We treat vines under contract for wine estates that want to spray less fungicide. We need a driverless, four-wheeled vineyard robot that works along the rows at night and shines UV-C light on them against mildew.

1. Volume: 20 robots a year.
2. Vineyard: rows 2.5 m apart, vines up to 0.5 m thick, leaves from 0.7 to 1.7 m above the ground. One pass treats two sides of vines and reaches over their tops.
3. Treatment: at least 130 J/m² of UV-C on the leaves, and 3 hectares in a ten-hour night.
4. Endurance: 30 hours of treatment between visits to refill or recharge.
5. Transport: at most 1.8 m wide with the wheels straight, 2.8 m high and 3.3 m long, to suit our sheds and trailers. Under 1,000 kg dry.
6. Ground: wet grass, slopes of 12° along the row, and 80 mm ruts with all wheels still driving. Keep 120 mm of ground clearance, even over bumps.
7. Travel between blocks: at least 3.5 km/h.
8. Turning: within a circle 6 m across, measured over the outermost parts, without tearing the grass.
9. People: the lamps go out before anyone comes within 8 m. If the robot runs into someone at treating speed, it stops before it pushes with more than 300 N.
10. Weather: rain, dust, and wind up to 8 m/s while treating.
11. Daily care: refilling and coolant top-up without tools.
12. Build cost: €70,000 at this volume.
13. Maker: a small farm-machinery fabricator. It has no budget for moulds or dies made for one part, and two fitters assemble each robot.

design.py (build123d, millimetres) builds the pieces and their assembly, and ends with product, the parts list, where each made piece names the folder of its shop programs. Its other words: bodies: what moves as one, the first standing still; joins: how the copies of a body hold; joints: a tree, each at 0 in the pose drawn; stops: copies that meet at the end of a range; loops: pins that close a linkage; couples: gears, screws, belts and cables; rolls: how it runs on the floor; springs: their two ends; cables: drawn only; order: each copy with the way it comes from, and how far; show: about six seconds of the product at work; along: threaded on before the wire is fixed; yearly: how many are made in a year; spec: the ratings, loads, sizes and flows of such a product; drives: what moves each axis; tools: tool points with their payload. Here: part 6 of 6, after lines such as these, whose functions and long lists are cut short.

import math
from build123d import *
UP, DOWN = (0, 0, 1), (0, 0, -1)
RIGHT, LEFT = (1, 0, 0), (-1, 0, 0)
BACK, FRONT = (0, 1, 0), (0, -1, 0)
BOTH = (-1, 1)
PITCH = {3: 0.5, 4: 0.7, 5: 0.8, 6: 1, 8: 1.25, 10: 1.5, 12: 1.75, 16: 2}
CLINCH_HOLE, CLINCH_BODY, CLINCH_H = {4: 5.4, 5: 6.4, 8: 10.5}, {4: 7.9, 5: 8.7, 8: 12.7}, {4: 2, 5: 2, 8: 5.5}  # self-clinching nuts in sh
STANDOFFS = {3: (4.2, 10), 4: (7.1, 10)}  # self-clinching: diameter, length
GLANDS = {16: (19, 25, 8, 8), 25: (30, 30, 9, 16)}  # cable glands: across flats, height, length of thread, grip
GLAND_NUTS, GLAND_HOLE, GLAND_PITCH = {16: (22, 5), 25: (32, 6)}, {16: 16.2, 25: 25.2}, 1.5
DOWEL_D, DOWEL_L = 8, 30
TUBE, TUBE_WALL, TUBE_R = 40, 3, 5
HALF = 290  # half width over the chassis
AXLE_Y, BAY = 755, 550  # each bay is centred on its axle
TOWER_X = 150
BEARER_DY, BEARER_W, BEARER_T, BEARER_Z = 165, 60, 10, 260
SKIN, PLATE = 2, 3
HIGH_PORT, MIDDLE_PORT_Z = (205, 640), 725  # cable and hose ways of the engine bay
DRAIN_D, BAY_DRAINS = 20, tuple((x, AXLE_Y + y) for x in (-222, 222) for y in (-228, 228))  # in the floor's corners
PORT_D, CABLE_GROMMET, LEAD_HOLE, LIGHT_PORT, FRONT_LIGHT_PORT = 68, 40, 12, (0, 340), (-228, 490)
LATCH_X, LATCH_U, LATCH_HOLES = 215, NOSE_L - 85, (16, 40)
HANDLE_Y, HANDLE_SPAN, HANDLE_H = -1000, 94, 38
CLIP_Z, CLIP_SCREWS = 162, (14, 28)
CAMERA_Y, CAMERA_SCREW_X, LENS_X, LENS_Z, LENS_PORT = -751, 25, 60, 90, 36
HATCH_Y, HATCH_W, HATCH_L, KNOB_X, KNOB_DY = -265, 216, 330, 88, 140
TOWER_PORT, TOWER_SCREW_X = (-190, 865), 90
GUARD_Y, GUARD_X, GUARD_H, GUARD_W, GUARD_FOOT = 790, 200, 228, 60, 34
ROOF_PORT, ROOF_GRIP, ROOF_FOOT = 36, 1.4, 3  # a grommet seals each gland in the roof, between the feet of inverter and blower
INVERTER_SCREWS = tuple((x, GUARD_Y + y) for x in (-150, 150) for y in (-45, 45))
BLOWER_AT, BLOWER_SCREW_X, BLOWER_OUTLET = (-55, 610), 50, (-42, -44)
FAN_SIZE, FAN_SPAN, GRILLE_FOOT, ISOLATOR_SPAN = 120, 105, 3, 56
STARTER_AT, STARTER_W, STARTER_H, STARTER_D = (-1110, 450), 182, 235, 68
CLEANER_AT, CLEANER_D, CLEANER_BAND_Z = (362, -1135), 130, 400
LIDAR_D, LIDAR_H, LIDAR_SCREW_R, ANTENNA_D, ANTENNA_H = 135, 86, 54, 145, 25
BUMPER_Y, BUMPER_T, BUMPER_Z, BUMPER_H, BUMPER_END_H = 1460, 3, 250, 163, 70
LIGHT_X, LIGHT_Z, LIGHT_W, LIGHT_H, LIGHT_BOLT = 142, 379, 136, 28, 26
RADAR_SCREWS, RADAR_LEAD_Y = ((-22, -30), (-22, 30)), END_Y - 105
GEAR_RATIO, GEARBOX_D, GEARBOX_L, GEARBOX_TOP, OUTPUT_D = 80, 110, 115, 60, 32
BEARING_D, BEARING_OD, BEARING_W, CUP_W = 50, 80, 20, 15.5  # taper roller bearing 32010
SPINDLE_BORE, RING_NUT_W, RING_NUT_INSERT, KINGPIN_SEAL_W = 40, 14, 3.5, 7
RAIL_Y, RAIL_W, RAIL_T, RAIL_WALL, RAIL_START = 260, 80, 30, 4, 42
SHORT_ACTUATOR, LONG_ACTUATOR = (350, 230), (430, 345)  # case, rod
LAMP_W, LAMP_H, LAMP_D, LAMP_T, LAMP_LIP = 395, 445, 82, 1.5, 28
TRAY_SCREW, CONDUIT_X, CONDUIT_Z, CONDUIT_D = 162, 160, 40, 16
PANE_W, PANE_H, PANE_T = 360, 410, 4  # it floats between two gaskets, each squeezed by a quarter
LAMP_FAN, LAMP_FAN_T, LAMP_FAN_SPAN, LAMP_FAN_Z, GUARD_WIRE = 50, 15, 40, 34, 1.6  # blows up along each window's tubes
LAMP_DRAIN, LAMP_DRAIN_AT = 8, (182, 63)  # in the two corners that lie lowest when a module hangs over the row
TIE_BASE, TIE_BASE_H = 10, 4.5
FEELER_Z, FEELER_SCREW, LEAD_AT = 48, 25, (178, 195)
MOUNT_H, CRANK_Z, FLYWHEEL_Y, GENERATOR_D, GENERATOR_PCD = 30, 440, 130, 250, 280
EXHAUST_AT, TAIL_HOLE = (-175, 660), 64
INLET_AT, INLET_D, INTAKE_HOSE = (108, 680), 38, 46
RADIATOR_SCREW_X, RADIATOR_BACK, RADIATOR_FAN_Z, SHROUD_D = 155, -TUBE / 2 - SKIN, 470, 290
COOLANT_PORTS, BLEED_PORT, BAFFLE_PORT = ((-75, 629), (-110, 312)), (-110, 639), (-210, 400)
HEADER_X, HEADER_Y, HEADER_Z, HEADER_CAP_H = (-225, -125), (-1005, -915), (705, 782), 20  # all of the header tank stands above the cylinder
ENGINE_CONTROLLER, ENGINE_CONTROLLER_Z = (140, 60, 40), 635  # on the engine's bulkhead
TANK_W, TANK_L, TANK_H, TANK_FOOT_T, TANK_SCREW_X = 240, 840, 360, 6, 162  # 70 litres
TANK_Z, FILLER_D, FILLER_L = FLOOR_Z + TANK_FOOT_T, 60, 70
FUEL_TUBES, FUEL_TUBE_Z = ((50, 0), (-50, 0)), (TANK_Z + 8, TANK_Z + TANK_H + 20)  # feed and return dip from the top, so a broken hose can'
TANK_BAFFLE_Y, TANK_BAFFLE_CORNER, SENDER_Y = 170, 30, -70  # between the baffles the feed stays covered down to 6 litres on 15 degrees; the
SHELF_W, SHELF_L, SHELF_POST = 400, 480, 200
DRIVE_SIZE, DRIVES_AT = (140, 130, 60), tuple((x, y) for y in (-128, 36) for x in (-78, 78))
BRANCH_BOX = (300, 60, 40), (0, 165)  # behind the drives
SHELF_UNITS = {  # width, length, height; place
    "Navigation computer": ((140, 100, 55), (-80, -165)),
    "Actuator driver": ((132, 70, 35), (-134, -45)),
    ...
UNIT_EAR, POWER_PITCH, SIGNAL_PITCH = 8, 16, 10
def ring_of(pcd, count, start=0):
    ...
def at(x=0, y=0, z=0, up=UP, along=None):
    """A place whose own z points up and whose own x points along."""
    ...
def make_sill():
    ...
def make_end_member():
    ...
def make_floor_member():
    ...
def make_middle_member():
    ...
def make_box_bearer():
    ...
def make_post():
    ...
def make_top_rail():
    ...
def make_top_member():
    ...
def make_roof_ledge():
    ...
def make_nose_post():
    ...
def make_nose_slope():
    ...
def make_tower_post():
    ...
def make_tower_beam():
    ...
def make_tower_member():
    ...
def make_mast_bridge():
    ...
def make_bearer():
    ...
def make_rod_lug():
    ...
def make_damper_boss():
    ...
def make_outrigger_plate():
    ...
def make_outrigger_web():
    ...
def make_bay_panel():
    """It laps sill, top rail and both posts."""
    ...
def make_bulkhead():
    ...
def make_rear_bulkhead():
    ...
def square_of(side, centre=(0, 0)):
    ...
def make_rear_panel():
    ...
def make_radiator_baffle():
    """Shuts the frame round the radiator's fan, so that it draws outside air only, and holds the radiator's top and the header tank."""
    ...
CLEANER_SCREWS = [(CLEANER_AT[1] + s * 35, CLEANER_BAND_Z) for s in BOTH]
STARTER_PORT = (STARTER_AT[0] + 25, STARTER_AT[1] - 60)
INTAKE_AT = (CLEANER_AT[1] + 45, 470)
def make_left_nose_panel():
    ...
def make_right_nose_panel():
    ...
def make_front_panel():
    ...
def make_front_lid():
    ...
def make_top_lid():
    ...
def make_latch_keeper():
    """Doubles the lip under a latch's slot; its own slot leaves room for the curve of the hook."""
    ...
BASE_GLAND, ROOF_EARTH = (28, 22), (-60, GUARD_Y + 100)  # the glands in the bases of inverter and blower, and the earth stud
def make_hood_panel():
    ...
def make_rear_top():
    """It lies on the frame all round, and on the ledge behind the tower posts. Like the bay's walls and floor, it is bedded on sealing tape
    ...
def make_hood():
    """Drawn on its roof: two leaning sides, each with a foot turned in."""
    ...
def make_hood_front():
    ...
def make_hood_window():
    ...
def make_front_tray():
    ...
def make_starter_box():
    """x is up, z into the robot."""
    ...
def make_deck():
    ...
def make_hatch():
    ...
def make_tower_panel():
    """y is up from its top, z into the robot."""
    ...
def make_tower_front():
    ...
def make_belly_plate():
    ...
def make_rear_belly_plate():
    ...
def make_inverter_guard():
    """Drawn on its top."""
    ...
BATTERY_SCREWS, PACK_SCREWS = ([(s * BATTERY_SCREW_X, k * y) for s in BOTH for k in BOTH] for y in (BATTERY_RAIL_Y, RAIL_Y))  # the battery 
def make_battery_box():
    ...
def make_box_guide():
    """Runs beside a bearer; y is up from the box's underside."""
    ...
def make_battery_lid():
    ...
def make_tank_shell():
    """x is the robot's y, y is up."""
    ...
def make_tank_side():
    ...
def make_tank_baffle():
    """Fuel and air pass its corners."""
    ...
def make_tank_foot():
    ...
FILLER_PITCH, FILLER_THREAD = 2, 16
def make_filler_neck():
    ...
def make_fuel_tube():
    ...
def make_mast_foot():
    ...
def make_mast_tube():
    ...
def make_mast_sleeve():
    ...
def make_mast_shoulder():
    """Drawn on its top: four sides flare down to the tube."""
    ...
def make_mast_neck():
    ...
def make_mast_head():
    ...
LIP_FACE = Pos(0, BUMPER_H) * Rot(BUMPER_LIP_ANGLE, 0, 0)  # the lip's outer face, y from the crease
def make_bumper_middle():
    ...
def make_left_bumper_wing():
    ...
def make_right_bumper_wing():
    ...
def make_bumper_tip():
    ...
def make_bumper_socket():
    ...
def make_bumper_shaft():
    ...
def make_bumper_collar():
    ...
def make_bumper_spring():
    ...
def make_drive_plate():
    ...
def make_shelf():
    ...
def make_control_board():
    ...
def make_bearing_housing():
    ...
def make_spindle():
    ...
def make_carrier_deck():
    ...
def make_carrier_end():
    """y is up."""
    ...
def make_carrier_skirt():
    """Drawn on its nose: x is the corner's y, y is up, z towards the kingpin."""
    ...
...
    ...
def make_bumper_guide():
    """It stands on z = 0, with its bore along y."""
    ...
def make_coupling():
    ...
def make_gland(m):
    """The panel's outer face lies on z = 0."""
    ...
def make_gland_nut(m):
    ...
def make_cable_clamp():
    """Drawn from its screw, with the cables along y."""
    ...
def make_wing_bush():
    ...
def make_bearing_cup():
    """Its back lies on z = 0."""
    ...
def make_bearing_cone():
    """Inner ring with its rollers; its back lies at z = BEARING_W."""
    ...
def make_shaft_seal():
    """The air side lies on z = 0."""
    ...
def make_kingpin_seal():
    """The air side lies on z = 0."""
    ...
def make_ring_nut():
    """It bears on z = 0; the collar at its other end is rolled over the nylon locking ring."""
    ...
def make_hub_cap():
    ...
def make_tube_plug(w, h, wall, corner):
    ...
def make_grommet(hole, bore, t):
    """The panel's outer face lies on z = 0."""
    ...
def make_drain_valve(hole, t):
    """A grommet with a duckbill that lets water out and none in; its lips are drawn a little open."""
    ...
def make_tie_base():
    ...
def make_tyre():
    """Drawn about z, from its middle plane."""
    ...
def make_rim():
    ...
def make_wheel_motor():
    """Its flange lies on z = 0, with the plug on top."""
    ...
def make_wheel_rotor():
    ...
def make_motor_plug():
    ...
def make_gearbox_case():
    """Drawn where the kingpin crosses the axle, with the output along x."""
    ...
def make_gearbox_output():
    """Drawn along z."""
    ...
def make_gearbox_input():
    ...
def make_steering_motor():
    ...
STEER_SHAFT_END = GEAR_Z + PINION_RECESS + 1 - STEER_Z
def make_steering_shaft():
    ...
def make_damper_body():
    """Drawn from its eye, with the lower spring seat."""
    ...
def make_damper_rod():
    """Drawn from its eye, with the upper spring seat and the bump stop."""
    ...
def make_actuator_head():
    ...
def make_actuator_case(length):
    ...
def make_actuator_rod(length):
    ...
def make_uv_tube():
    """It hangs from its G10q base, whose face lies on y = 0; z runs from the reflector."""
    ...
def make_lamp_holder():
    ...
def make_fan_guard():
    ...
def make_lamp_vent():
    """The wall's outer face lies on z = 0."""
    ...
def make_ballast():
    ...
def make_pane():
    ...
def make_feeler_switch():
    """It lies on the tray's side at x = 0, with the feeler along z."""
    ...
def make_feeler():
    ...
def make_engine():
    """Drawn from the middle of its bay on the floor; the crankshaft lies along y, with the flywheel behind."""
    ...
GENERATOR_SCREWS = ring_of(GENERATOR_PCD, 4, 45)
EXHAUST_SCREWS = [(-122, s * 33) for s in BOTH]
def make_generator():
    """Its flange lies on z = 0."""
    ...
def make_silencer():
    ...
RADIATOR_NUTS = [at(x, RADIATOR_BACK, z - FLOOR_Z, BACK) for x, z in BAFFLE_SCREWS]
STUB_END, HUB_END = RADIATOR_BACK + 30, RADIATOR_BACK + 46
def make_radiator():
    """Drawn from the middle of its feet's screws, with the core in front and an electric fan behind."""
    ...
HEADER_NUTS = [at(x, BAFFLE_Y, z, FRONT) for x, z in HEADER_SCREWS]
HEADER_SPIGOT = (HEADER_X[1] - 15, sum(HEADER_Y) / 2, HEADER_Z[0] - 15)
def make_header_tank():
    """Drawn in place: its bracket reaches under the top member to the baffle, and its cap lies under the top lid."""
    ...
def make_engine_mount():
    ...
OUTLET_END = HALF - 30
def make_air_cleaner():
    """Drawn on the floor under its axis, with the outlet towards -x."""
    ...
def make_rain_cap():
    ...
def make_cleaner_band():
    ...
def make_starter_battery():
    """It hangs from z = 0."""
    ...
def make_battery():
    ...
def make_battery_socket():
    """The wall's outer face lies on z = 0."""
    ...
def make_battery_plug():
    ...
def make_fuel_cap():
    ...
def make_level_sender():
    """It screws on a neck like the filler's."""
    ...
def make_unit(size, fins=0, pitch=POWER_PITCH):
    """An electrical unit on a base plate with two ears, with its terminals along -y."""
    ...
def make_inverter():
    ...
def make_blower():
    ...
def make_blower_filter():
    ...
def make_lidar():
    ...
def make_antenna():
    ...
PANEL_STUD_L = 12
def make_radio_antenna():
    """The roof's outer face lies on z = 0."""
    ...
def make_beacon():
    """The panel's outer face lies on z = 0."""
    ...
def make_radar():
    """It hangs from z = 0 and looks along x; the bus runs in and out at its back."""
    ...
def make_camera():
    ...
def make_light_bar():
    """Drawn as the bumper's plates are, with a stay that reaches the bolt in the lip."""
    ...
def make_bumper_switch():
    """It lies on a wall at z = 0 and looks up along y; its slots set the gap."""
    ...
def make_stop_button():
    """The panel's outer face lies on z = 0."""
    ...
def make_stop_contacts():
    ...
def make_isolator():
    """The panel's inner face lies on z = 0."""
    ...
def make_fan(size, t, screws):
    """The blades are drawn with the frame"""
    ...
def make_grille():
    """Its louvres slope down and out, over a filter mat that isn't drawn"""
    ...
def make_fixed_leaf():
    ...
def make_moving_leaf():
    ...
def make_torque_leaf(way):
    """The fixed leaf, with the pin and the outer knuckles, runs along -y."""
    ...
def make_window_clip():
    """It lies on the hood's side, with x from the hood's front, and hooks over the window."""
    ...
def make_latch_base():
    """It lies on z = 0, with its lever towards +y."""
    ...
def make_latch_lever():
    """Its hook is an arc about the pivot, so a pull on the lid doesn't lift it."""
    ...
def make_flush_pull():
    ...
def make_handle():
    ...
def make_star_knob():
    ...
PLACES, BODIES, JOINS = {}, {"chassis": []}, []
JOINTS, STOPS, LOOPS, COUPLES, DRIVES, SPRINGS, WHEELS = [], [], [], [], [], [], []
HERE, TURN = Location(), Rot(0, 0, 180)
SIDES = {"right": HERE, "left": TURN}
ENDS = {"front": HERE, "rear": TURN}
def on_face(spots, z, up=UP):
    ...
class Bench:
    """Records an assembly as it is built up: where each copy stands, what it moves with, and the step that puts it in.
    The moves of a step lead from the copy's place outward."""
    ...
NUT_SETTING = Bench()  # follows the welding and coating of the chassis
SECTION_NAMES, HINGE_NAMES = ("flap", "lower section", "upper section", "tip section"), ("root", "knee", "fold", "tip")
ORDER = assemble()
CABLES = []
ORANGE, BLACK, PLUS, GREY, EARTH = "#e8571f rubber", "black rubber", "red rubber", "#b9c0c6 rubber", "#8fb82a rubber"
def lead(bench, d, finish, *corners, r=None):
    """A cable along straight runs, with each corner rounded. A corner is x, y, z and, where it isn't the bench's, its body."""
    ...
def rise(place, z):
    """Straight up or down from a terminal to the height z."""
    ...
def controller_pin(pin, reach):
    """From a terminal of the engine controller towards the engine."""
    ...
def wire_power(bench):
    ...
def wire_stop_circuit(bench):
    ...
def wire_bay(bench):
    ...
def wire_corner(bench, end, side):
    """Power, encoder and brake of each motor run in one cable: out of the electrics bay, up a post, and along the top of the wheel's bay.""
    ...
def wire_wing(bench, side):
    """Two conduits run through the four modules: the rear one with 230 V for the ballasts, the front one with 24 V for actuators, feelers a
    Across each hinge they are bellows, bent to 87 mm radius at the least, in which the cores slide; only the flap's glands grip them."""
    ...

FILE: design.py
def plumb_engine(bench):
    bay = bench.view(Pos(0, -AXLE_Y))
    z = MIDDLE_PORT_Z - 4
    feed, back = ([*rise((x, y, FUEL_TUBE_Z[1]), z), (x, -320, z), (math.copysign(9, x), -410, z), (math.copysign(9, x), -525, z)] for x, y in FUEL_TUBES)
    lead(bench, 12, BLACK, *feed, (200, -640, 700), (200, -845, 560), (150, -845, 560))  # fuel, to the engine's lift pump and filter
    lead(bench, 12, BLACK, *back, (40, -620, 680), (40, -675, 680))  # fuel, back from the injectors
    lead(bench, 12, BLACK, *controller_pin(-1, 90), (-190, -600, 540), (-190, 70 - AXLE_Y, 480), (-105, 70 - AXLE_Y, 480))  # the engine's harness
    (y, z), (x, height), wall = TOWER_PORT, HIGH_PORT, TOWER_X + TUBE / 2
    lead(bench, 5, BLACK, *rise((0, SENDER_Y, TANK_Z + TANK_H + FILLER_L + 16), z), (wall - 60, y, z), (wall + 30, y, z), (wall + 30, y - 60, 760),
         (x + 16, -380, height + 12), (x + 16, -500, height + 12), (x + 16, -540, 680), (100, -545, 680), *controller_pin(3, 45)[::-1])  # the level sender
    ((x, z), (low_x, low_z)), stubs = COOLANT_PORTS, STUB_END - BAY / 2
    lead(bay, 20, BLACK, (x, -160, 670), (x, -195, 670), (x, -240, z), (x, stubs, z))  # coolant, to the radiator
    lead(bay, 20, BLACK, (low_x, stubs, low_z), (low_x, -235, low_z), (low_x, -235, 500), (low_x, -205, 570), (-42, -205, 570))  # coolant, back to the pump
    lead(bench, 14, BLACK, *rise(HEADER_SPIGOT, 593), (-36, HEADER_SPIGOT[1], 593))  # the header tank fills the circuit at the pump
    side, top = HEADER_X[1], HEADER_Z[1] - 17
    lead(bench, 6, BLACK, *rise((x, -905, 700), top), (x - 10, HEADER_Y[1] - 25, top), (side, HEADER_Y[1] - 25, top))  # air and steam, from the head
    (x, z), y = BLEED_PORT, HEADER_Y[0] + 20
    lead(bench, 9, BLACK, (x, stubs - AXLE_Y, z), (x, y, z), (side + 32, y, top), (side, y, top))  # and from the radiator
    (x, z), y = INLET_AT, INTAKE_AT[0]
    lead(bench, INTAKE_HOSE, BLACK, (OUTLET_END, *INTAKE_AT), (205, *INTAKE_AT), (205, y, z), (x, y, z), (x, -150 - AXLE_Y, z), r=35)  # intake air, with moulded elbows
    z = RADIATOR_FAN_Z + 35
    lead(bay, 5, BLACK, (0, HUB_END - BAY / 2, z), (0, -237, z), (130, -237, RADIATOR_FAN_Z), (130, -150, RADIATOR_FAN_Z), (105, -150, RADIATOR_FAN_Z))  # the radiator's fan
    x, (y, z), (port_x, port_z) = -HALF - SKIN - STARTER_D / 2, STARTER_PORT, BAFFLE_PORT
    pole, low = STARTER_AT[1] + STARTER_H / 2 - SKIN - 118, port_z - 4
    lead(bench, 8, PLUS, *rise((x, STARTER_AT[0] + 50, pole), z), (-305, y + 6, z), (-270, y + 6, z), (port_x - 7, y + 6, low), (port_x - 7, -965, low), (-190, -965, 345), (205, -965, 345), (205, -930, 500), (138, -900, 500), (138, -810, 500))
    lead(bench, 8, BLACK, *rise((x, STARTER_AT[0] - 50, pole), z), (-305, y - 6, z), (-270, y - 6, z), (port_x + 7, y - 6, low), (port_x + 7, -900, low), (-105, -900, low))


def wire():
    bench = Bench()
    wire_power(bench)
    wire_stop_circuit(bench)
    wire_bay(bench)
    plumb_engine(bench)
    for side in SIDES:
        wire_wing(bench, side)
        for end in ENDS:
            wire_corner(bench, end, side)


wire()


# Product


def made(material, finish):
    return {"material": material, "finish": finish}


def bought(name, material, finish, grams, *threads):
    return {"bought": name, "material": material, "finish": finish, "grams": grams, **({"threads": [one for group in threads for one in group]} if threads else {})}


def thread(d, length, *places, male=False, pitch=None):
    """Threads that run from each place against its z."""
    return [{"male": male, "d": d, "pitch": pitch or PITCH[d], "from": Bench(place).point(0, 0, 0), "to": Bench(place).point(0, 0, -length)} for place in places]


RED, DARK, YELLOW = "#c8281e paint", "#2e3238 paint", "#cfc52e paint"
STEEL, SHEET, ALLOY, STAINLESS = "mild steel S235", "aluminium 5052-H32", "aluminium 6061-T6", "stainless steel 304"
TEMPERED = "alloy steel 42CrMo4"  # the bar is bought quenched and tempered
RED_STEEL, DARK_STEEL = made(STEEL, RED), made(STEEL, DARK)
BRIGHT_SHEET, BRIGHT_ALLOY, BRIGHT_STEEL = made(SHEET, "aluminium"), made(ALLOY, "aluminium"), made(STAINLESS, "stainless steel")
SECTION_ALLOY, SHAFT_STEEL = made("aluminium 6063-T6", "aluminium"), made("steel C45", "steel")

MADE = {
    **dict.fromkeys(["Sill", "End member", "Floor member", "Middle member", "Box bearer", "Bearer", "Post", "Top rail", "Top member", "Rod lug", "Damper boss",
                     "Nose post", "Nose slope", "Tower post", "Tower beam", "Tower member", "Mast bridge", "Roof ledge", "Inverter guard",
                     "Carrier deck", "Carrier end", "Carrier skirt", "Motor shelf", "Steering stop", "Gear cover", "Knuckle top", "Knuckle boss", "Knuckle face", "Knuckle gusset"], RED_STEEL),
    **dict.fromkeys(["Outrigger plate", "Outrigger web", "Bumper middle", "Left bumper wing", "Right bumper wing", "Bumper tip", "Bumper socket"], DARK_STEEL),
    **dict.fromkeys(["Bay panel", "Bulkhead", "Rear bulkhead", "Rear panel", "Radiator baffle", "Left nose panel", "Right nose panel", "Front panel", "Front tray", "Front lid", "Top lid", "Hood panel", "Hood", "Hood front",
                     "Rear top", "Starter box", "Deck", "Hatch", "Tower panel", "Tower front", "Belly plate", "Rear belly plate", "Battery box", "Box guide", "Battery lid", "Tank shell", "Tank side", "Tank baffle", "Tank foot", "Drive plate", "Shelf",
                     "Mast foot", "Mast shoulder", "Mast head"], BRIGHT_SHEET),
    **dict.fromkeys(["Filler neck", "Fuel tube", "Guide block", "Hinge tongue", "Stop tongue", "Cross bar", "Torque bar"], BRIGHT_ALLOY),
    **dict.fromkeys(["Mast tube", "Mast sleeve", "Mast neck", "Flap rail", "Lower rail", "Upper rail", "Tip rail"], SECTION_ALLOY),
    **dict.fromkeys(["Hinge pin", "Root pin", "Latch keeper"], BRIGHT_STEEL),
    **dict.fromkeys(["Bearing housing", "Spindle", "Drive shaft", "Motor sleeve", "Steering sector", "Steering pinion"], SHAFT_STEEL),
    **dict.fromkeys(["Actuator stud", "Root stud"], made(TEMPERED, "zinc steel")),
    **dict.fromkeys(["Guide rod", "Bumper shaft"], made("hardened shaft steel", "chrome")),
    "Bumper collar": made(STEEL, "zinc steel"),
    "Lamp comb": made("silicone", "white rubber"),
    "Lamp gasket": made("foam", "black rubber"),  # closed-cell silicone foam, which bears UV-C
    "Hood window": made("acrylic", "black plastic"),
    "Thrust ring": made("acetal (POM)", "black plastic"),
    "Droop stop": made("acetal (POM)", "black plastic"),
    "Wheel spring": made("spring steel", "zinc steel"),
    "Bumper spring": made("spring steel", "zinc steel"),
    **dict.fromkeys(["Lamp tray", "Tray lip"], made(SHEET, "#e0402e paint")),
    "Lamp face": made(SHEET, YELLOW),
    "Reflector": made("aluminium 1050-H14", "aluminium"),
    "Control board": made("FR4", "green"),
}

WHEEL_MOTOR = "brushless servo motor 48 V 1 kW, 3000 rpm, 3.3 N m, size 110, with encoder, spring brake and plug"
GEARBOX = f"right-angle planetary gearbox {GEAR_RATIO}:1, 420 N m"
STEERING_MOTOR = "brushless planetary gear motor 48 V 200 W, 12 rpm, 110 N m, 190 N m peak, size 80, taper roller output for 8 kN, with absolute encoder and spring brake"
DAMPER = "coil-over damper with bump stop, 100 mm stroke, 12 mm eyes"
WHEEL = "wheel 12 x 7, 5 x 114.3, with traction tyre 23 x 9.5-12"
SHORT = "sealed linear actuator 24 V 6 A, 4 kN, 150 mm stroke, self-locking lead screw, adjustable end switches and feedback"
LONG = "sealed linear actuator 24 V 6 A, 4 kN, 250 mm stroke, self-locking lead screw, adjustable end switches and feedback"
BEARING = "taper roller bearing 32010, 50 x 80 x 20"
CLEANER = "dry air cleaner 130 mm with mounting band and rain cap"
BLOWER = "side channel blower 24 V 200 W with inlet filter and cable gland"
FEELER = "wobble stick limit switch 24 V, IP67"
HINGE, TORQUE_HINGE = "stainless butt hinge 40 x 48", "torque hinge 50 x 50, 1.5 N m, for M5"
LATCH = "stainless hook latch 70 mm with return spring"
UNITS = {
    "Navigation computer": ("fanless vehicle computer 24 V 30 W with RTK receiver, inertial unit, radio and modem", 1100),
    "Actuator driver": ("eight-channel DC motor driver 24 V 8 A, CAN", 450),
    "Wing converter": ("DC converter 48 V to 24 V 60 A, with fan", 1900),
    "Converter": ("DC converter 48 V to 24 V 30 A and 12 V 10 A", 800),
    "Charger": ("three-phase rectifier and charge regulator 48 V 150 A with fuse, 250 W loss, ducted heat sink with 30 mm air inlet", 2400),
    "Fuse box": ("fuse box 58 V with 250 A main fuse, a 20 A branch and minus bar", 450),
    "Branch box": ("fuse box 58 V 300 A with branches of 100 A and 5 x 40 A, and minus bar", 1100),
    "Contactor": ("DC contactor 48 V 350 A with mirror contact and switched precharge, 24 V coil", 700),
    "Engine controller": ("automatic start controller 12 V for a diesel, IP67, with 24 V run input, fused glow, starter, fuel and fan relays, and speed, oil pressure, coolant and fuel level inputs", 600),
    "Radio stop": ("radio emergency stop receiver 24 V, two channels, with hand transmitter", 250),
    "Safety relay": ("configurable two-channel safety relay 24 V with ten input pairs, contactor feedback, safe speed monitor and four output pairs", 600),
}

BOUGHT = {
    "Engine": bought("two-cylinder diesel engine 9 kW, water cooled, with belt guard, 12 V starter, glow plugs and fuel solenoid, and speed, oil pressure and coolant senders", "cast iron", "dark grey paint", 66000,
                     thread(8, 16, *[at(x, FLYWHEEL_Y, CRANK_Z + z, BACK) for x, z in GENERATOR_SCREWS], *on_face(EXHAUST_SCREWS, EXHAUST_AT[1]))),
    "Generator": bought("permanent-magnet flywheel generator 48 V 7 kW", "aluminium", "aluminium", 19000),
    "Silencer": bought("double-walled, lagged exhaust silencer with flange and tail pipe", "steel", "blackened steel", 5000),
    "Radiator": bought("radiator 340 x 350 with bleed stub and guarded fan 12 V 80 W", "aluminium", "black paint", 6000, thread(6, 13, *RADIATOR_NUTS)),
    "Header tank": bought("coolant header tank 0.6 l on a bracket, with 1.1 bar filler cap and two bleed ports", "aluminium", "aluminium", 450, thread(6, 13, *HEADER_NUTS)),
    "Engine mount": bought("rubber engine mount 40 x 30, studs M8 x 10 and M8 x 20", "steel", "black rubber", 90, thread(8, BEARER_T, HERE, male=True), thread(8, 20, at(z=MOUNT_H + 20), male=True)),  # rubber between two steel plates
    "Air cleaner": bought(CLEANER, "PP", "black plastic", 1000),
    "Cleaner band": bought(CLEANER, "steel", "zinc steel", 260, thread(6, 13, *[at(HALF + SKIN - CLEANER_AT[0], y - CLEANER_AT[1], z, LEFT) for y, z in CLEANER_SCREWS])),
    "Rain cap": bought(CLEANER, "PP", "black plastic", 120),
    "Starter battery": bought("starter battery 12 V 8 Ah LiFePO4 with protection", "ABS", "black plastic", 1600, thread(5, 12, *on_face([(0, s * 55) for s in BOTH], 0))),
    "Battery": bought("LiFePO4 battery 48 V 100 Ah with management, thermistors and fuse", "steel", "black paint", 46000, thread(8, 18, *on_face(BATTERY_SCREWS, 0, DOWN))),
    "Battery socket": bought("single-pole panel socket 58 V 200 A, IP67, M25 x 1.5, touch-safe", "PA6", "black plastic", 60, thread(25, 12, HERE, male=True, pitch=GLAND_PITCH)),
    "Battery plug": bought("single-pole latching plug 58 V 200 A, IP67, for 35 mm2", "PA6", "black plastic", 70),
    "Fuel cap": bought("vented fuel cap M60 x 2 with NBR gasket", "PA6", "black plastic", 70, thread(FILLER_D, 14, HERE, pitch=FILLER_PITCH)),
    "Level sender": bought("tube fuel level sender 12 V, 420 mm, in a cap M60 x 2 with NBR gasket", "aluminium", "aluminium", 300, thread(FILLER_D, 14, HERE, pitch=FILLER_PITCH)),
    "Motor drive": bought("two-channel brushless servo drive 48 V, 60 A peak, CAN, safe torque off, safe speed signal, brake outputs", "aluminium", "black paint", 1500),
    **{name: bought(what, "aluminium", "dark grey paint", grams) for name, (what, grams) in UNITS.items()},
    "Inverter": bought("sealed sine inverter 48 V to 230 V 3.5 kW, IP65, with 16 A fuse, 30 mA residual current breaker, earth terminal and five cable glands", "aluminium", "aluminium", 13000, thread(6, 13, *[at(x, y - GUARD_Y, 0, DOWN) for x, y in INVERTER_SCREWS])),
    "Blower": bought(BLOWER, "aluminium", "aluminium", 4200, thread(6, 13, *[at(s * BLOWER_SCREW_X, 0, 0, DOWN) for s in BOTH])),
    "Blower filter": bought(BLOWER, "PP", "#2f6fc0 plastic", 70),
    "Lidar": bought("360 degree safety lidar 24 V 10 W, IP67, with zone outputs and antenna stud", "aluminium", "black paint", 1100, thread(6, 13, *on_face(ring_of(2 * LIDAR_SCREW_R, 4), 0, DOWN)), thread(15.875, 12, at(z=LIDAR_H + 12), male=True, pitch=2.309)),
    "Antenna": bought("RTK antenna 145 mm, 5/8-11", "ASA", "black plastic", 380, thread(15.875, 15, at(up=DOWN), pitch=2.309)),
    "Radio antenna": bought("stud antenna for 430 to 2700 MHz, IP67, M16 x 1.5, with seal and twin lead", "ASA", "black plastic", 110, thread(16, PANEL_STUD_L, HERE, male=True, pitch=GLAND_PITCH)),
    "Beacon": bought("LED flashing beacon with 100 dB sounder 24 V 6 W, IP66, M25 x 1.5, with seal", "PC", "#e8961f plastic", 150, thread(25, PANEL_STUD_L, HERE, male=True, pitch=GLAND_PITCH)),
    "Radar": bought("safety radar for people 24 V 3 W, 60 GHz, 9 m, 100 degrees, IP67, with two bus sockets", "PA6-GF30", "black plastic", 250, thread(5, 12, *on_face(RADAR_SCREWS, 0))),
    "Camera": bought("stereo camera 24 V 5 W on a stand, IP66", "aluminium", "black paint", 620, thread(5, 12, *[at(s * CAMERA_SCREW_X, 0, 0, DOWN) for s in BOTH])),
    "Light bar": bought("LED light bar 24 V 18 W, IP67", "aluminium", "#dfe3e6 plastic", 300, thread(6, 12, LIP_FACE * at(0, LIGHT_BOLT, BUMPER_T, DOWN))),
    "Bumper switch": bought("inductive safety switch 24 V, two channels, IP67", "PA6", "yellow plastic", 40),
    "Lid switch": bought("inductive safety switch 24 V, 5 mm on aluminium, two channels, IP67", "PA6", "yellow plastic", 40),
    "Bumper guide": bought("sealed linear ball bearing unit 20 mm, self-aligning, 60 x 40 x 39, 3.8 kN", "aluminium", "aluminium", 170),
    "Stop button": bought("emergency stop head 22 mm, 40 mm mushroom, twist release", "PA6", "red plastic", 35, thread(22, 11, at(z=-SKIN), male=True, pitch=1)),
    "Stop contacts": bought("contact block 2 NC 24 V with collar M22", "PA6", "black plastic", 30, thread(22, 13, at(z=-SKIN), pitch=1)),
    "Isolator": bought("battery isolator switch 48 V 250 A", "PA6", "red plastic", 320, thread(4, 12, *on_face([(s * ISOLATOR_SPAN / 2, 0) for s in BOTH], 0))),
    "Fan": bought("fan 120 x 25, 24 V 5 W, IP55, with tapped inserts", "PBT-GF30", "black plastic", 160, thread(4, 25, *on_face(square_of(FAN_SPAN), 25))),
    "Grille": bought("louvred filter grille 130 x 130 for a 120 mm fan, IP54", "ABS", "dark grey plastic", 90),
    "Wheel motor": bought(WHEEL_MOTOR, "aluminium", "black paint", 3600),

    "Wheel rotor": bought(WHEEL_MOTOR, "steel", "steel", 1700),
    "Motor plug": bought(WHEEL_MOTOR, "PA6", "red plastic", 60),
    "Gearbox case": bought(GEARBOX, "cast iron", "black paint", 6200),
    "Gearbox input": bought(GEARBOX, "steel", "steel", 400),
    "Gearbox output": bought(GEARBOX, "steel", "steel", 2600),
    "Steering motor": bought(STEERING_MOTOR, "aluminium", "aluminium", 4000, thread(6, 14, *on_face(STEER_SCREWS, 0, DOWN))),
    "Steering shaft": bought(STEERING_MOTOR, "steel", "steel", 700, thread(8, 19, at(z=STEER_SHAFT_END, up=DOWN))),
    "End washer": bought("countersunk shaft end washer 30 x 5 for M8", "steel", "zinc steel", 22),
    "Coupling": bought("double-cardanic disc coupling 30 x 48, bores 14, 10 N m, 0.3 mm and 1.5 degrees off line", "aluminium", "aluminium", 70, thread(6, 8, *COUPLING_SCREWS)),
    "Damper body": bought(DAMPER, "steel", "black paint", 850),
    "Damper rod": bought(DAMPER, "steel", "zinc steel", 550),
    "Rim": bought(WHEEL, "steel", "grey paint", 5300),
    "Tyre": bought(WHEEL, "rubber", "black rubber", 9800),
    "Hub cap": bought("push-in grease cap 40 mm", "rubber NBR", "black rubber", 18),
    "Bearing cup": bought(BEARING, "steel", "steel", 125),
    "Bearing cone": bought(BEARING, "steel", "steel", 245),
    "Shaft seal": bought("rotary shaft seal 60 x 80 x 8, type A, nbr", "rubber NBR", "black rubber", 38.7),
    "Kingpin seal": bought("radial lip seal 30 x 40 x 7, NBR", "rubber NBR", "black rubber", 7),
    "Ring nut": bought("self-locking bearing nut GUK 10 with nylon ring, M50 x 1.5, 70 x 14", "steel", "zinc steel", 150, thread(BEARING_D, RING_NUT_W - 0.6, at(up=DOWN), pitch=1.5)),
    "Key": bought("parallel key DIN6885 A 6 x 6 x 25, steel C45", "steel", "steel", 6.7),
    "Guide bush": bought("self-aligning linear ball bush 25 x 40 x 58, steel load plates, 6.7 kN", "steel", "steel", 130),
    "Scraper": bought("double-lip shaft scraper 25 x 40 x 7, NBR", "rubber NBR", "black rubber", 9),
    "Shim": bought("shim ring 17 x 24 x 1, steel, DIN 988", "steel", "steel", 1.8),
    "Wing bush": bought("flanged plain bush 20 x 23 x 21.5, flange 30, plastic", "acetal (POM)", "dark grey plastic", 3.79),
    "Short actuator head": bought(SHORT, "aluminium", "aluminium", 200),
    "Short actuator": bought(SHORT, "aluminium", "black paint", 1150),
    "Short actuator rod": bought(SHORT, "stainless steel", "stainless steel", 350),
    "Long actuator head": bought(LONG, "aluminium", "aluminium", 200),
    "Long actuator": bought(LONG, "aluminium", "black paint", 1300),
    "Long actuator rod": bought(LONG, "stainless steel", "stainless steel", 480),
    "UV tube": bought("UV-C amalgam tube T5, 254 nm, 42 W, 11 W of UV-C, G10q, 357 mm", "glass", "#d6e2ee plastic", 55),
    "Lamp holder": bought("lamp holder G10q on a foot, 600 V 2 A, splash-proof, with potted leads", "PBT-GF30", "white plastic", 25),
    "Ballast": bought("potted electronic ballast 230 V, 8 x 42 W, with fuse and thermal cut-out", "aluminium", "aluminium", 1200),
    "Lamp fan": bought("fan 50 x 50 x 15, 24 V 3 W, 30 m3/h, IP68, with tapped inserts", "PBT-GF30", "black plastic", 35, thread(4, LAMP_FAN_T, *on_face(LAMP_FAN_SCREWS, LAMP_FAN_T))),
    "Fan guard": bought("finger guard for a 50 mm fan, with filter mesh", "stainless steel", "stainless steel", 8),
    "Lamp vent": bought("snap-in louvred filter vent for a 48 mm hole, 1.5 mm panel", "PA6", "black plastic", 8),
    "Pane": bought(f"quartz glass pane {PANE_W} x {PANE_H} x {PANE_T} with FEP shatter film", "glass", "clear", 1320),  # the film passes UV-C, and keeps a cracked pane shut
    "Conduit collar": bought("snap-in rubber end collar for 16 mm bellows conduit, 25 mm hole, 1.5 mm panel", "rubber EPDM", "grey rubber", 3),
    "Lamp drain": bought("push-in duckbill drain valve for an 8 mm hole, 1.5 mm panel", "silicone", "grey rubber", 0.5),
    "Bay drain": bought("push-in duckbill drain valve for a 20 mm hole, 3 mm panel", "rubber EPDM", "black rubber", 3),
    "Tie base": bought("cable tie base 10 x 10 with M4 thread", "aluminium", "aluminium", 1, thread(4, TIE_BASE_H, at(up=DOWN))),
    "Feeler switch": bought(FEELER, "PA6", "black plastic", 110, thread(4, 12, *[at(0, s * FEELER_SCREW, 0, LEFT) for s in BOTH])),
    "Feeler": bought(FEELER, "stainless steel", "stainless steel", 25),
    **{f"Gland M{m}": bought(f"strain-relief gland M{m} x 1.5 for a cable of {cable} mm, UV-stable polyamide, IP68", "PA6", "#b9c0c6 plastic", grams, thread(m, GLANDS[m][2], HERE, male=True, pitch=GLAND_PITCH))
       for m, cable, grams in ((16, "4.5 to 10", 6), (25, "9 to 17", 16))},
    **{f"Gland nut M{m}": bought(f"lock nut M{m} x 1.5 for a cable gland, nylon", "PA6", "#b9c0c6 plastic", grams, thread(m, GLAND_NUTS[m][1], at(up=DOWN), pitch=GLAND_PITCH)) for m, grams in ((16, 1.3), (25, 2.7))},
    "Cable clamp": bought("twin cable clamp, 16 and 8 mm, on a foot for M5", "aluminium", "aluminium", 28),
    "Blanking plug": bought("rubber blanking plug for a 25 mm hole, 1.5 mm panel", "rubber EPDM", "grey rubber", 4),
    "Cable grommet": bought("rubber grommet for a 40 mm hole, 40 x 32, 2 mm panel", "rubber EPDM", "black rubber", 6),
    "Deck grommet": bought("rubber grommet for a 40 mm hole, 40 x 32, 3 mm panel", "rubber EPDM", "black rubber", 7),
    "Hose grommet": bought("rubber grommet for a 40 mm hole, 40 x 30, 2 mm panel", "rubber EPDM", "black rubber", 7),
    "Roof grommet": bought("sealing rubber grommet for a 36 mm hole and a 28 mm gland, 2 mm panel", "rubber EPDM", "black rubber", 4),
    "Tower grommet": bought("push-in membrane grommet, 5 mm cable, 12 mm hole, 2 mm panel", "rubber EPDM", "black rubber", 1.1),
    "Belly grommet": bought("push-in membrane grommet, 5 mm cable, 12 mm hole, 3 mm panel", "rubber EPDM", "black rubber", 1.2),
    "Intake grommet": bought("rubber grommet for a 54 mm hole, 54 x 46, 2 mm panel", "rubber EPDM", "black rubber", 8),
    "Port grommet": bought("rubber grommet for a 68 mm hole, 68 x 60, 2 mm panel", "rubber EPDM", "black rubber", 10),
    "Lead grommet": bought("push-in cone grommet, 5 mm cable, 12 mm hole, 1.5 mm panel", "rubber EPDM", "black rubber", 1.1),
    "Lead plug": bought("rubber blanking plug for a 12 mm hole, 1.5 mm panel", "rubber EPDM", "black rubber", 1.2),
    "Bearer plug": bought("ribbed insert for tube 40 x 40 x 3", "HDPE", "black plastic", 8),
    "Rail plug": bought("ribbed insert for tube 80 x 30 x 4", "HDPE", "grey plastic", 12),
    "Fixed leaf": bought(HINGE, "stainless steel", "stainless steel", 22),
    "Moving leaf": bought(HINGE, "stainless steel", "stainless steel", 16),
    "Fixed torque leaf": bought(TORQUE_HINGE, "zinc", "black paint", 55),
    "Moving torque leaf": bought(TORQUE_HINGE, "zinc", "black paint", 40),
    "Window clip": bought("edge clip for a 3 mm pane, with two M4 inserts", "PA6-GF30", "black plastic", 8, thread(4, 7, *[at(x, 0, 0, DOWN) for x in CLIP_SCREWS])),
    "Latch base": bought(LATCH, "stainless steel", "stainless steel", 40, thread(4, 9, *[at(0, u, 0, DOWN) for u in LATCH_HOLES])),
    "Latch lever": bought(LATCH, "stainless steel", "stainless steel", 25),
    "Flush pull": bought("press-in flush pull 90 x 38", "ABS", "black plastic", 14),
    "Handle": bought("bridge handle 94 mm, M6 inserts", "PA6-GF30", "black plastic", 35, thread(6, 13, *[at(s * HANDLE_SPAN / 2, 0, 0, DOWN) for s in BOTH])),
    "Star knob": bought("star grip 32 with stud M5 x 10", "PA6", "black plastic", 12, thread(5, 10, HERE, male=True)),
    "Shelf post": bought("aluminium spacer post M8 x 200, male-female, 13 across flats", "aluminium", "aluminium", 80, thread(8, 12, HERE, male=True), thread(8, 16, at(z=SHELF_POST))),
    **{f"Standoff M{d}": {"bought": f"STANDOFF M{d}x{length}"} for d, (_, length) in STANDOFFS.items()},
    "E-clip": {"bought": "DIN6799 9"},
    **{f"Rivet nut M{d}": bought(f"countersunk rivet nut M{d}, grip 2 to 4 mm", "steel", "zinc steel", grams, thread(d, 1.15 * d, at(z=-1.25 * d))) for d, grams in ((5, 1.7), (6, 3.5))},
    **{f"Clinch nut M{d}": {"bought": f"CLINCH M{d}"} for d in (4, 5)},
    "Clinch nut M8": bought("self-clinching nut M8 for a 10.5 mm hole", "steel", "zinc steel", 3.5, thread(8, CLINCH_H[8] + 0.9, at(z=CLINCH_H[8]))),
    "Earth stud": {"bought": "STUD M4x10"},
    "Earth lug": bought("bare crimp ring lug for M4 and 2.5 mm2, with serrated ring", "copper", "tin", 0.8),
    "Dowel": {"bought": f"ISO2338 {DOWEL_D}x{DOWEL_L}"},
    "Set screw": {"bought": "ISO4026 M6x8"},
    "Wheel bolt": {"bought": "ISO4017 M12x20"},
    "Knuckle bolt": {"bought": "ISO4017 M12x55"},
    # Every screw that has no lock nut goes in with thread locker
    **{name: {"bought": f"{standard} {name.split()[-1]}"} for name in PLACES
       for kind, standard in (("Cap screw", "ISO4762"), ("Button screw", "ISO7380"), ("Sunk screw", "ISO10642"), ("Lock nut", "ISO10511"), ("Washer", "ISO7089")) if name.startswith(kind)},
}


TIP_FACES = [(f"Lamp face-{k}", PLACES["Lamp face"][k - 1]) for k in (4, 8)]


def placed(name, piece):
    return [place * piece for place in PLACES[name]]


if __name__ == "__main__":
    assembly = Compound(children=[
        *placed("Sill", make_sill()),  # Sill
        *placed("End member", make_end_member()),  # End member
        *placed("Floor member", make_floor_member()),  # Floor member
        *placed("Middle member", make_middle_member()),  # Middle member
        *placed("Box bearer", make_box_bearer()),  # Box bearer
        *placed("Bearer plug", make_tube_plug(TUBE, TUBE, TUBE_WALL, TUBE_R - TUBE_WALL)),  # Bearer plug
        *placed("Bearer", make_bearer()),  # Bearer
        *placed("Post", make_post()),  # Post
        *placed("Top rail", make_top_rail()),  # Top rail
        *placed("Rod lug", make_rod_lug()),  # Rod lug
        *placed("Damper boss", make_damper_boss()),  # Damper boss
        *placed("Top member", make_top_member()),  # Top member
        *placed("Roof ledge", make_roof_ledge()),  # Roof ledge
        *placed("Nose post", make_nose_post()),  # Nose post
        *placed("Nose slope", make_nose_slope()),  # Nose slope
        *placed("Tower post", make_tower_post()),  # Tower post
        *placed("Tower beam", make_tower_beam()),  # Tower beam
        *placed("Tower member", make_tower_member()),  # Tower member
        *placed("Mast bridge", make_mast_bridge()),  # Mast bridge
        *placed("Outrigger plate", make_outrigger_plate()),  # Outrigger plate
        *placed("Outrigger web", make_outrigger_web()),  # Outrigger web
        *placed("Root stud", make_root_stud()),  # Root stud
        *placed("Washer M12", make_washer(12)),  # Washer M12
        *placed("Lock nut M12", make_lock_nut(12)),  # Lock nut M12
        *placed("Tank shell", make_tank_shell()),  # Tank shell
        *placed("Tank side", make_tank_side()),  # Tank side
        *placed("Tank baffle", make_tank_baffle()),  # Tank baffle
        *placed("Tank foot", make_tank_foot()),  # Tank foot
        *placed("Filler neck", make_filler_neck()),  # Filler neck
        *placed("Fuel tube", make_fuel_tube()),  # Fuel tube
        *placed("Fuel cap", make_fuel_cap()),  # Fuel cap
        *placed("Level sender", make_level_sender()),  # Level sender
        *placed("Rivet nut M6", make_rivet_nut(6)),  # Rivet nut M6
        *placed("Cap screw M6x20", make_cap_screw(6, 20)),  # Cap screw M6x20
        *placed("Bumper switch", make_bumper_switch()),  # Bumper switch
        *placed("Rivet nut M5", make_rivet_nut(5)),  # Rivet nut M5
        *placed("Button screw M5x16", make_button_screw(5, 16)),  # Button screw M5x16
        *placed("Bulkhead", make_bulkhead()),  # Bulkhead
        *placed("Engine controller", make_unit(ENGINE_CONTROLLER)),  # Engine controller
        *placed("Port grommet", make_grommet(PORT_D, PORT_D - 8, SKIN)),  # Port grommet
        *placed("Cable grommet", make_grommet(CABLE_GROMMET, 32, SKIN)),  # Cable grommet
        *placed("Rear bulkhead", make_rear_bulkhead()),  # Rear bulkhead
        *placed("Gland M25", make_gland(25)),  # Gland M25
        *placed("Gland nut M25", make_gland_nut(25)),  # Gland nut M25
        *placed("Gland M16", make_gland(16)),  # Gland M16
        *placed("Gland nut M16", make_gland_nut(16)),  # Gland nut M16
        *placed("Bay panel", make_bay_panel()),  # Bay panel
        *placed("Bumper guide", make_bumper_guide()),  # Bumper guide
        *placed("Cap screw M6x30", make_cap_screw(6, 30)),  # Cap screw M6x30
        *placed("Engine mount", make_engine_mount()),  # Engine mount
        *placed("Engine", make_engine()),  # Engine
        *placed("Generator", make_generator()),  # Generator
        *placed("Cap screw M8x20", make_cap_screw(8, 20)),  # Cap screw M8x20
        *placed("Silencer", make_silencer()),  # Silencer
        *placed("Lock nut M8", make_lock_nut(8)),  # Lock nut M8
        *placed("Radiator", make_radiator()),  # Radiator
        *placed("Radiator baffle", make_radiator_baffle()),  # Radiator baffle
        *placed("Header tank", make_header_tank()),  # Header tank
        *placed("Lid switch", make_bumper_switch()),  # Lid switch
        *placed("Intake grommet", make_grommet(INTAKE_HOSE + 8, INTAKE_HOSE, SKIN)),  # Intake grommet
        *placed("Drive plate", make_drive_plate()),  # Drive plate
        *placed("Clinch nut M5", make_clinch_nut(5)),  # Clinch nut M5
        *placed("Motor drive", make_unit(DRIVE_SIZE, fins=8)),  # Motor drive
        *placed("Branch box", make_unit(BRANCH_BOX[0])),  # Branch box
        *placed("Button screw M5x10", make_button_screw(5, 10)),  # Button screw M5x10
        *placed("Shelf post", make_shelf_post()),  # Shelf post
        *placed("Shelf", make_shelf()),  # Shelf
        *placed("Standoff M3", make_standoff(3)),  # Standoff M3
        *placed("Control board", make_control_board()),  # Control board
        *placed("Cap screw M3x6", make_cap_screw(3, 6)),  # Cap screw M3x6
        *placed("Navigation computer", make_unit(SHELF_UNITS["Navigation computer"][0])),  # Navigation computer
        *placed("Actuator driver", make_unit(SHELF_UNITS["Actuator driver"][0])),  # Actuator driver
        *placed("Wing converter", make_unit(SHELF_UNITS["Wing converter"][0])),  # Wing converter
        *placed("Converter", make_unit(SHELF_UNITS["Converter"][0])),  # Converter
        *placed("Charger", make_unit(SHELF_UNITS["Charger"][0])),  # Charger
        *placed("Fuse box", make_unit(SHELF_UNITS["Fuse box"][0])),  # Fuse box
        *placed("Contactor", make_unit(SHELF_UNITS["Contactor"][0])),  # Contactor
        *placed("Radio stop", make_unit(SHELF_UNITS["Radio stop"][0])),  # Radio stop
        *placed("Safety relay", make_unit(SHELF_UNITS["Safety relay"][0], pitch=SIGNAL_PITCH)),  # Safety relay
        *placed("Cap screw M8x16", make_cap_screw(8, 16)),  # Cap screw M8x16
        *placed("Starter box", make_starter_box()),  # Starter box
        *placed("Clinch nut M4", make_clinch_nut(4)),  # Clinch nut M4
        *placed("Starter battery", make_starter_battery()),  # Starter battery
        *placed("Left nose panel", make_left_nose_panel()),  # Left nose panel
        *placed("Button screw M4x8", make_button_screw(4, 8)),  # Button screw M4x8
        *placed("Right nose panel", make_right_nose_panel()),  # Right nose panel
        *placed("Air cleaner", make_air_cleaner()),  # Air cleaner
        *placed("Cleaner band", make_cleaner_band()),  # Cleaner band
        *placed("Rain cap", make_rain_cap()),  # Rain cap
        *placed("Button screw M6x12", make_button_screw(6, 12)),  # Button screw M6x12
        *placed("Front panel", make_front_panel()),  # Front panel
        *placed("Front tray", make_front_tray()),  # Front tray
        *placed("Bumper middle", make_bumper_middle()),  # Bumper middle
        *placed("Left bumper wing", make_left_bumper_wing()),  # Left bumper wing
        *placed("Bumper tip", make_bumper_tip()),  # Bumper tip
        *placed("Right bumper wing", make_right_bumper_wing()),  # Right bumper wing
        *placed("Bumper socket", make_bumper_socket()),  # Bumper socket
        *placed("Light bar", make_light_bar()),  # Light bar
        *placed("Bumper shaft", make_bumper_shaft()),  # Bumper shaft
        *placed("Button screw M10x20", make_button_screw(10, 20)),  # Button screw M10x20
        *placed("Bumper spring", make_bumper_spring()),  # Bumper spring
        *placed("Washer M20", make_washer(20)),  # Washer M20
        *placed("Bumper collar", make_bumper_collar()),  # Bumper collar
        *placed("Cap screw M10x30", make_cap_screw(10, 30)),  # Cap screw M10x30
        *placed("Rear panel", make_rear_panel()),  # Rear panel
        *placed("Stop button", make_stop_button()),  # Stop button
        *placed("Stop contacts", make_stop_contacts()),  # Stop contacts
        *placed("Isolator", make_isolator()),  # Isolator
        *placed("Beacon", make_beacon()),  # Beacon
        *placed("Fan", make_fan(FAN_SIZE, 25, FAN_SPAN)),  # Fan
        *placed("Grille", make_grille()),  # Grille
        *placed("Button screw M4x10", make_button_screw(4, 10)),  # Button screw M4x10
        *placed("Hood panel", make_hood_panel()),  # Hood panel
        *placed("Camera", make_camera()),  # Camera
        *placed("Hood", make_hood()),  # Hood
        *placed("Hood front", make_hood_front()),  # Hood front
        *placed("Hood window", make_hood_window()),  # Hood window
        *placed("Window clip", make_window_clip()),  # Window clip
        *placed("Cable clamp", make_cable_clamp()),  # Cable clamp
        *placed("Top lid", make_top_lid()),  # Top lid
        *placed("Latch keeper", make_latch_keeper()),  # Latch keeper
        *placed("Button screw M4x6", make_button_screw(4, 6)),  # Button screw M4x6
        *placed("Handle", make_handle()),  # Handle
        *placed("Fixed torque leaf", make_torque_leaf(-1)),  # Fixed torque leaf
        *placed("Moving torque leaf", make_torque_leaf(1)),  # Moving torque leaf
        *placed("Sunk screw M5x12", make_sunk_screw(5, 12)),  # Sunk screw M5x12
        *placed("Fixed leaf", make_fixed_leaf()),  # Fixed leaf
        *placed("Moving leaf", make_moving_leaf()),  # Moving leaf
        *placed("Front lid", make_front_lid()),  # Front lid
        *placed("Flush pull", make_flush_pull()),  # Flush pull
        *placed("Latch base", make_latch_base()),  # Latch base
        *placed("Latch lever", make_latch_lever()),  # Latch lever
        *placed("Rear top", make_rear_top()),  # Rear top
        *placed("Hose grommet", make_grommet(CABLE_GROMMET, 30, SKIN)),  # Hose grommet
        *placed("Roof grommet", make_grommet(ROOF_PORT, BASE_GLAND[0] - ROOF_GRIP, SKIN)),  # Roof grommet
        *placed("Radio antenna", make_radio_antenna()),  # Radio antenna
        *placed("Earth stud", make_earth_stud()),  # Earth stud
        *placed("Earth lug", make_earth_lug()),  # Earth lug
        *placed("Lock nut M4", make_lock_nut(4)),  # Lock nut M4
        *placed("Inverter", make_inverter()),  # Inverter
        *placed("Blower", make_blower()),  # Blower
        *placed("Blower filter", make_blower_filter()),  # Blower filter
        *placed("Inverter guard", make_inverter_guard()),  # Inverter guard
        *placed("Tower panel", make_tower_panel()),  # Tower panel
        *placed("Tower front", make_tower_front()),  # Tower front
        *placed("Tower grommet", make_grommet(LEAD_HOLE, 5, SKIN)),  # Tower grommet
        *placed("Deck", make_deck()),  # Deck
        *placed("Deck grommet", make_grommet(CABLE_GROMMET, 32, PLATE)),  # Deck grommet
        *placed("Hatch", make_hatch()),  # Hatch
        *placed("Star knob", make_star_knob()),  # Star knob
        *placed("Mast foot", make_mast_foot()),  # Mast foot
        *placed("Mast tube", make_mast_tube()),  # Mast tube
        *placed("Mast sleeve", make_mast_sleeve()),  # Mast sleeve
        *placed("Mast shoulder", make_mast_shoulder()),  # Mast shoulder
        *placed("Mast neck", make_mast_neck()),  # Mast neck
        *placed("Mast head", make_mast_head()),  # Mast head
        *placed("Lidar", make_lidar()),  # Lidar
        *placed("Cap screw M6x16", make_cap_screw(6, 16)),  # Cap screw M6x16
        *placed("Antenna", make_antenna()),  # Antenna
        *placed("Belly plate", make_belly_plate()),  # Belly plate
        *placed("Rear belly plate", make_rear_belly_plate()),  # Rear belly plate
        *placed("Bay drain", make_drain_valve(DRAIN_D, PLATE)),  # Bay drain
        *placed("Belly grommet", make_grommet(LEAD_HOLE, 5, PLATE)),  # Belly grommet
        *placed("Radar", make_radar()),  # Radar
        *placed("Battery box", make_battery_box()),  # Battery box
        *placed("Clinch nut M8", make_clinch_nut(8)),  # Clinch nut M8
        *placed("Box guide", make_box_guide()),  # Box guide
        *placed("Battery socket", make_battery_socket()),  # Battery socket
        *placed("Battery", make_battery()),  # Battery
        *placed("Battery lid", make_battery_lid()),  # Battery lid
        *placed("Cap screw M8x12", make_cap_screw(8, 12)),  # Cap screw M8x12
        *placed("Battery plug", make_battery_plug()),  # Battery plug
        *placed("Carrier deck", make_carrier_deck()),  # Carrier deck
        *placed("Carrier end", make_carrier_end()),  # Carrier end
        *placed("Carrier skirt", make_carrier_skirt()),  # Carrier skirt
        *placed("Motor shelf", make_motor_shelf()),  # Motor shelf
        *placed("Steering stop", make_steering_stop()),  # Steering stop
        *placed("Guide block", make_guide_block()),  # Guide block
        *placed("Guide bush", make_ball_bush()),  # Guide bush
        *placed("Scraper", make_scraper()),  # Scraper
        *placed("Dowel", make_dowel()),  # Dowel
        *placed("Cap screw M10x35", make_cap_screw(10, 35)),  # Cap screw M10x35
        *placed("Damper body", make_damper_body()),  # Damper body
        *placed("Wheel spring", make_wheel_spring()),  # Wheel spring
        *placed("Damper rod", make_damper_rod()),  # Damper rod
        *placed("Cap screw M12x55", make_cap_screw(12, 55)),  # Cap screw M12x55
        *placed("Steering motor", make_steering_motor()),  # Steering motor
        *placed("Steering shaft", make_steering_shaft()),  # Steering shaft
        *placed("Steering pinion", make_steering_pinion()),  # Steering pinion
        *placed("End washer", make_end_washer()),  # End washer
        *placed("Sunk screw M8x20", make_sunk_screw(8, 20)),  # Sunk screw M8x20
        *placed("Bearing housing", make_bearing_housing()),  # Bearing housing
        *placed("Bearing cup", make_bearing_cup()),  # Bearing cup
        *placed("Bearing cone", make_bearing_cone()),  # Bearing cone
        *placed("Shaft seal", make_shaft_seal()),  # Shaft seal
        *placed("Spindle", make_spindle()),  # Spindle
        *placed("Ring nut", make_ring_nut()),  # Ring nut
        *placed("Sunk screw M10x30", make_sunk_screw(10, 30)),  # Sunk screw M10x30
        *placed("Kingpin seal", make_kingpin_seal()),  # Kingpin seal
        *placed("Steering sector", make_steering_sector()),  # Steering sector
        *placed("Gear cover", make_gear_cover()),  # Gear cover
        *placed("Knuckle top", make_knuckle_top()),  # Knuckle top
        *placed("Knuckle boss", make_knuckle_boss()),  # Knuckle boss
        *placed("Knuckle face", make_knuckle_face()),  # Knuckle face
        *placed("Knuckle gusset", make_knuckle_gusset()),  # Knuckle gusset
        *placed("Knuckle bolt", make_hex_bolt(12, 55)),  # Knuckle bolt
        *placed("Gearbox case", make_gearbox_case()),  # Gearbox case
        *placed("Gearbox input", make_gearbox_input()),  # Gearbox input
        *placed("Gearbox output", make_gearbox_output()),  # Gearbox output
        *placed("Drive shaft", make_drive_shaft()),  # Drive shaft
        *placed("Key", make_key()),  # Key
        *placed("Coupling", make_coupling()),  # Coupling
        *placed("Motor sleeve", make_motor_sleeve()),  # Motor sleeve
        *placed("Set screw", make_set_screw()),  # Set screw
        *placed("Wheel motor", make_wheel_motor()),  # Wheel motor
        *placed("Wheel rotor", make_wheel_rotor()),  # Wheel rotor
        *placed("Motor plug", make_motor_plug()),  # Motor plug
        *placed("Droop stop", make_droop_stop()),  # Droop stop
        *placed("Guide rod", make_guide_rod()),  # Guide rod
        *placed("Shim", make_shim()),  # Shim
        *placed("Cap screw M12x40", make_cap_screw(12, 40)),  # Cap screw M12x40
        *placed("Cap screw M12x60", make_cap_screw(12, 60)),  # Cap screw M12x60
        *placed("Rim", make_rim()),  # Rim
        *placed("Tyre", make_tyre()),  # Tyre
        *placed("Wheel bolt", make_hex_bolt(12, 20)),  # Wheel bolt
        *placed("Hub cap", make_hub_cap()),  # Hub cap
        *placed("Cross bar", make_cross_bar()),  # Cross bar
        *placed("Torque bar", make_torque_bar()),  # Torque bar
        *placed("Hinge tongue", make_hinge_tongue()),  # Hinge tongue
        *placed("Wing bush", make_wing_bush()),  # Wing bush
        *placed("Flap rail", make_flap_rail()),  # Flap rail
        *placed("Button screw M6x16", make_button_screw(6, 16)),  # Button screw M6x16
        *placed("Actuator stud", make_actuator_stud()),  # Actuator stud
        *placed("Cap screw M6x70", make_cap_screw(6, 70)),  # Cap screw M6x70
        *placed("Lamp tray", make_lamp_tray()),  # Lamp tray
        *placed("Standoff M4", make_standoff(4)),  # Standoff M4
        *placed("Tray lip", make_tray_lip()),  # Tray lip
        *placed("Lamp vent", make_lamp_vent()),  # Lamp vent
        *placed("Conduit collar", make_grommet(GLAND_HOLE[25], CONDUIT_D, LAMP_T)),  # Conduit collar
        *placed("Lamp drain", make_drain_valve(LAMP_DRAIN, LAMP_T)),  # Lamp drain
        *placed("Tie base", make_tie_base()),  # Tie base
        *placed("Lamp fan", make_fan(LAMP_FAN, LAMP_FAN_T, LAMP_FAN_SPAN)),  # Lamp fan
        *placed("Fan guard", make_fan_guard()),  # Fan guard
        *placed("Lead plug", make_grommet(LEAD_HOLE, 0, LAMP_T)),  # Lead plug
        *placed("Feeler switch", make_feeler_switch()),  # Feeler switch
        *placed("Feeler", make_feeler()),  # Feeler
        *placed("Reflector", make_reflector()),  # Reflector
        *placed("Ballast", make_ballast()),  # Ballast
        *placed("Lamp comb", make_lamp_comb()),  # Lamp comb
        *placed("Lamp holder", make_lamp_holder()),  # Lamp holder
        *placed("UV tube", make_uv_tube()),  # UV tube
        *placed("Lamp gasket", make_lamp_gasket()),  # Lamp gasket
        *placed("Lamp face", make_lamp_face()),  # Lamp face
        *placed("Pane", make_pane()),  # Pane
        *placed("Thrust ring", make_thrust_ring()),  # Thrust ring
        *placed("Root pin", make_root_pin()),  # Root pin
        *placed("Washer M16", make_washer(16)),  # Washer M16
        *placed("Lock nut M16", make_lock_nut(16)),  # Lock nut M16
        *placed("Short actuator head", make_actuator_head()),  # Short actuator head
        *placed("Short actuator", make_actuator_case(SHORT_ACTUATOR[0])),  # Short actuator
        *placed("Short actuator rod", make_actuator_rod(SHORT_ACTUATOR[1])),  # Short actuator rod
        *placed("E-clip", make_e_clip()),  # E-clip
        *placed("Lower rail", make_lower_rail()),  # Lower rail
        *placed("Lead grommet", make_grommet(LEAD_HOLE, 5, LAMP_T)),  # Lead grommet
        *placed("Hinge pin", make_hinge_pin()),  # Hinge pin
        *placed("Stop tongue", make_stop_tongue()),  # Stop tongue
        *placed("Upper rail", make_upper_rail()),  # Upper rail

        *placed("Long actuator head", make_actuator_head()),  # Long actuator head
        *placed("Long actuator", make_actuator_case(LONG_ACTUATOR[0])),  # Long actuator
        *placed("Long actuator rod", make_actuator_rod(LONG_ACTUATOR[1])),  # Long actuator rod
        *placed("Tip rail", make_tip_rail()),  # Tip rail
        *placed("Rail plug", make_tube_plug(RAIL_W, RAIL_T, RAIL_WALL, 0)),  # Rail plug
        *placed("Blanking plug", make_grommet(GLAND_HOLE[25], 0, LAMP_T)),  # Blanking plug
    ])

product = {
    "name": "Vineyard UV-C treatment robot",
    "yearly": 20,
    "pieces": {**{name: {"folder": name.lower().replace(" ", "_"), **what} for name, what in MADE.items()}, **BOUGHT},
    "bodies": BODIES,
    "joins": JOINS,
    "joints": JOINTS,
    "stops": STOPS,
    "loops": LOOPS,
    "couples": COUPLES,
    "springs": SPRINGS,
    "drives": DRIVES,
    "tools": [{"on": face, "at": Bench(place).point(0, 0, 0), "payload_kg": 0} for face, place in TIP_FACES],  # the lamps are the payload
    "rolls": {"along": list(FRONT), "wheels": WHEELS},
    # Supply rails
    #   48 V, 250 A: two LiFePO4 batteries in parallel (35 mm2 each), through the isolator to the fuse box (70 mm2); the generator (three single cores of 35 mm2, 122 A each)
    #     charges them through the charger, 150 A, which lies on the batteries' side of the isolator: with that off, every rail below is dead and the engine stops
    #   48 V switched, 250 A fuse, 280 A for seconds: fuse box, two contactors in series, branch box (70 mm2). Each load has a fuse and a lead of its own there:
    #     four motor drives (28 A, 45 A peak) and the wing converter (32 A), 40 A and 2 x 6 mm2 each; the inverter (66 A), 100 A and two cores of 25 mm2
    #   24 V switched, 60 A: wing converter, to the actuator driver (2 x 16 mm2): eight actuators take 48 A and the sixteen lamp fans 2 A
    #   230 V, 13 A: inverter with fuse and residual current breaker; the rear grey conduit of each wing to its four ballasts,
    #     with an earth core to the stud of each lamp tray; 64 tubes of 42 W make 700 W of UV-C, of which two fifths leave the windows: about 150 J/m2 at 1.5 km/h
    #   24 V, 30 A: converter (20 A branch of the fuse box), to computer, control board, safety relay, radars, radio stop and blower, which take 16 A
    #   12 V: starter battery, charged by the engine; through the engine's harness to the engine controller, which works glow plugs, starter, fuel solenoid and radiator fan
    # Loads and inputs
    #   wheel motors (35 A peak), their encoders and brakes: first channel of the corner's drive, orange hybrid cable
    #   steering motors (10 A peak), their encoders and brakes: second channel of that drive, black hybrid cable
    #   eight wing actuators (6 A) with feedback, sixteen feeler switches, the lamp fans: actuator driver, by the front grey conduit; the root actuators have leads of their own
    #   lidar, RTK antenna, left roof antenna (corrections and modem), camera: navigation computer, which commands the control board, the drives and the actuator driver by CAN
    #   right roof antenna: radio stop
    #   light bars, fan, beacon with sounder (on before and while the lamps burn or the engine starts), the engine's run input, the inverter's enable: outputs of the control board
    #   engine speed, oil pressure, coolant temperature, fuel level: engine controller. It releases the starter, shuts the engine down, and reports running, alarm and low fuel to the board
    # Stop circuit, two channels throughout
    #   four stop buttons (the two on the nose in series with the left one at the rear), the radio stop, four bumper switches, two lid switches, the lidar's zones and four radars: safety relay
    #   it drops both contactors, which feed all sixteen drives and the inverter, and resets only when their mirror contacts show both open;
    #     it also takes the motor drives' torque off, which sets the brakes, and the supply from the board's outputs for the lamps and the engine
    #   a person within 9 m of a radar puts the lamps out; an open lid stops the engine and bars its start
    #   the relay watches the drives' safe speed signals: 1.5 km/h, which the bumpers' stroke covers, and up to 4 km/h (550 mm to stop, downhill) only while the radar ahead sees 1.5 m clear
    "cables": CABLES,
    "order": ORDER,
    "show": [
        {"move": {"roll": 500}, "seconds": 1.5},
        {"move": {f"{side} {hinge}": angle for side in SIDES for hinge, angle in zip(HINGE_NAMES, (14, -14, 25, 35))}, "seconds": 1.5},
        {"light": True, "move": {"roll": 1200}, "seconds": 1.5},
        {"move": {f"{end} {side} steering": angle for side in SIDES for end, angle in zip(ENDS, (25, -25))}, "seconds": 1},
        {"move": {f"{side} {hinge}": 0 for side in SIDES for hinge in HINGE_NAMES}, "seconds": 1},
    ],
    "spec": {
        "grams": 900000,
        "volts": 48,
        "flows": [{"of": "diesel", "bar": 0, "in": [0, HATCH_Y, TANK_Z + TANK_H + FILLER_L - 5], "out": [*FUEL_TUBES[0], FUEL_TUBE_Z[1] - 5], "bore": 5}],
    },
}
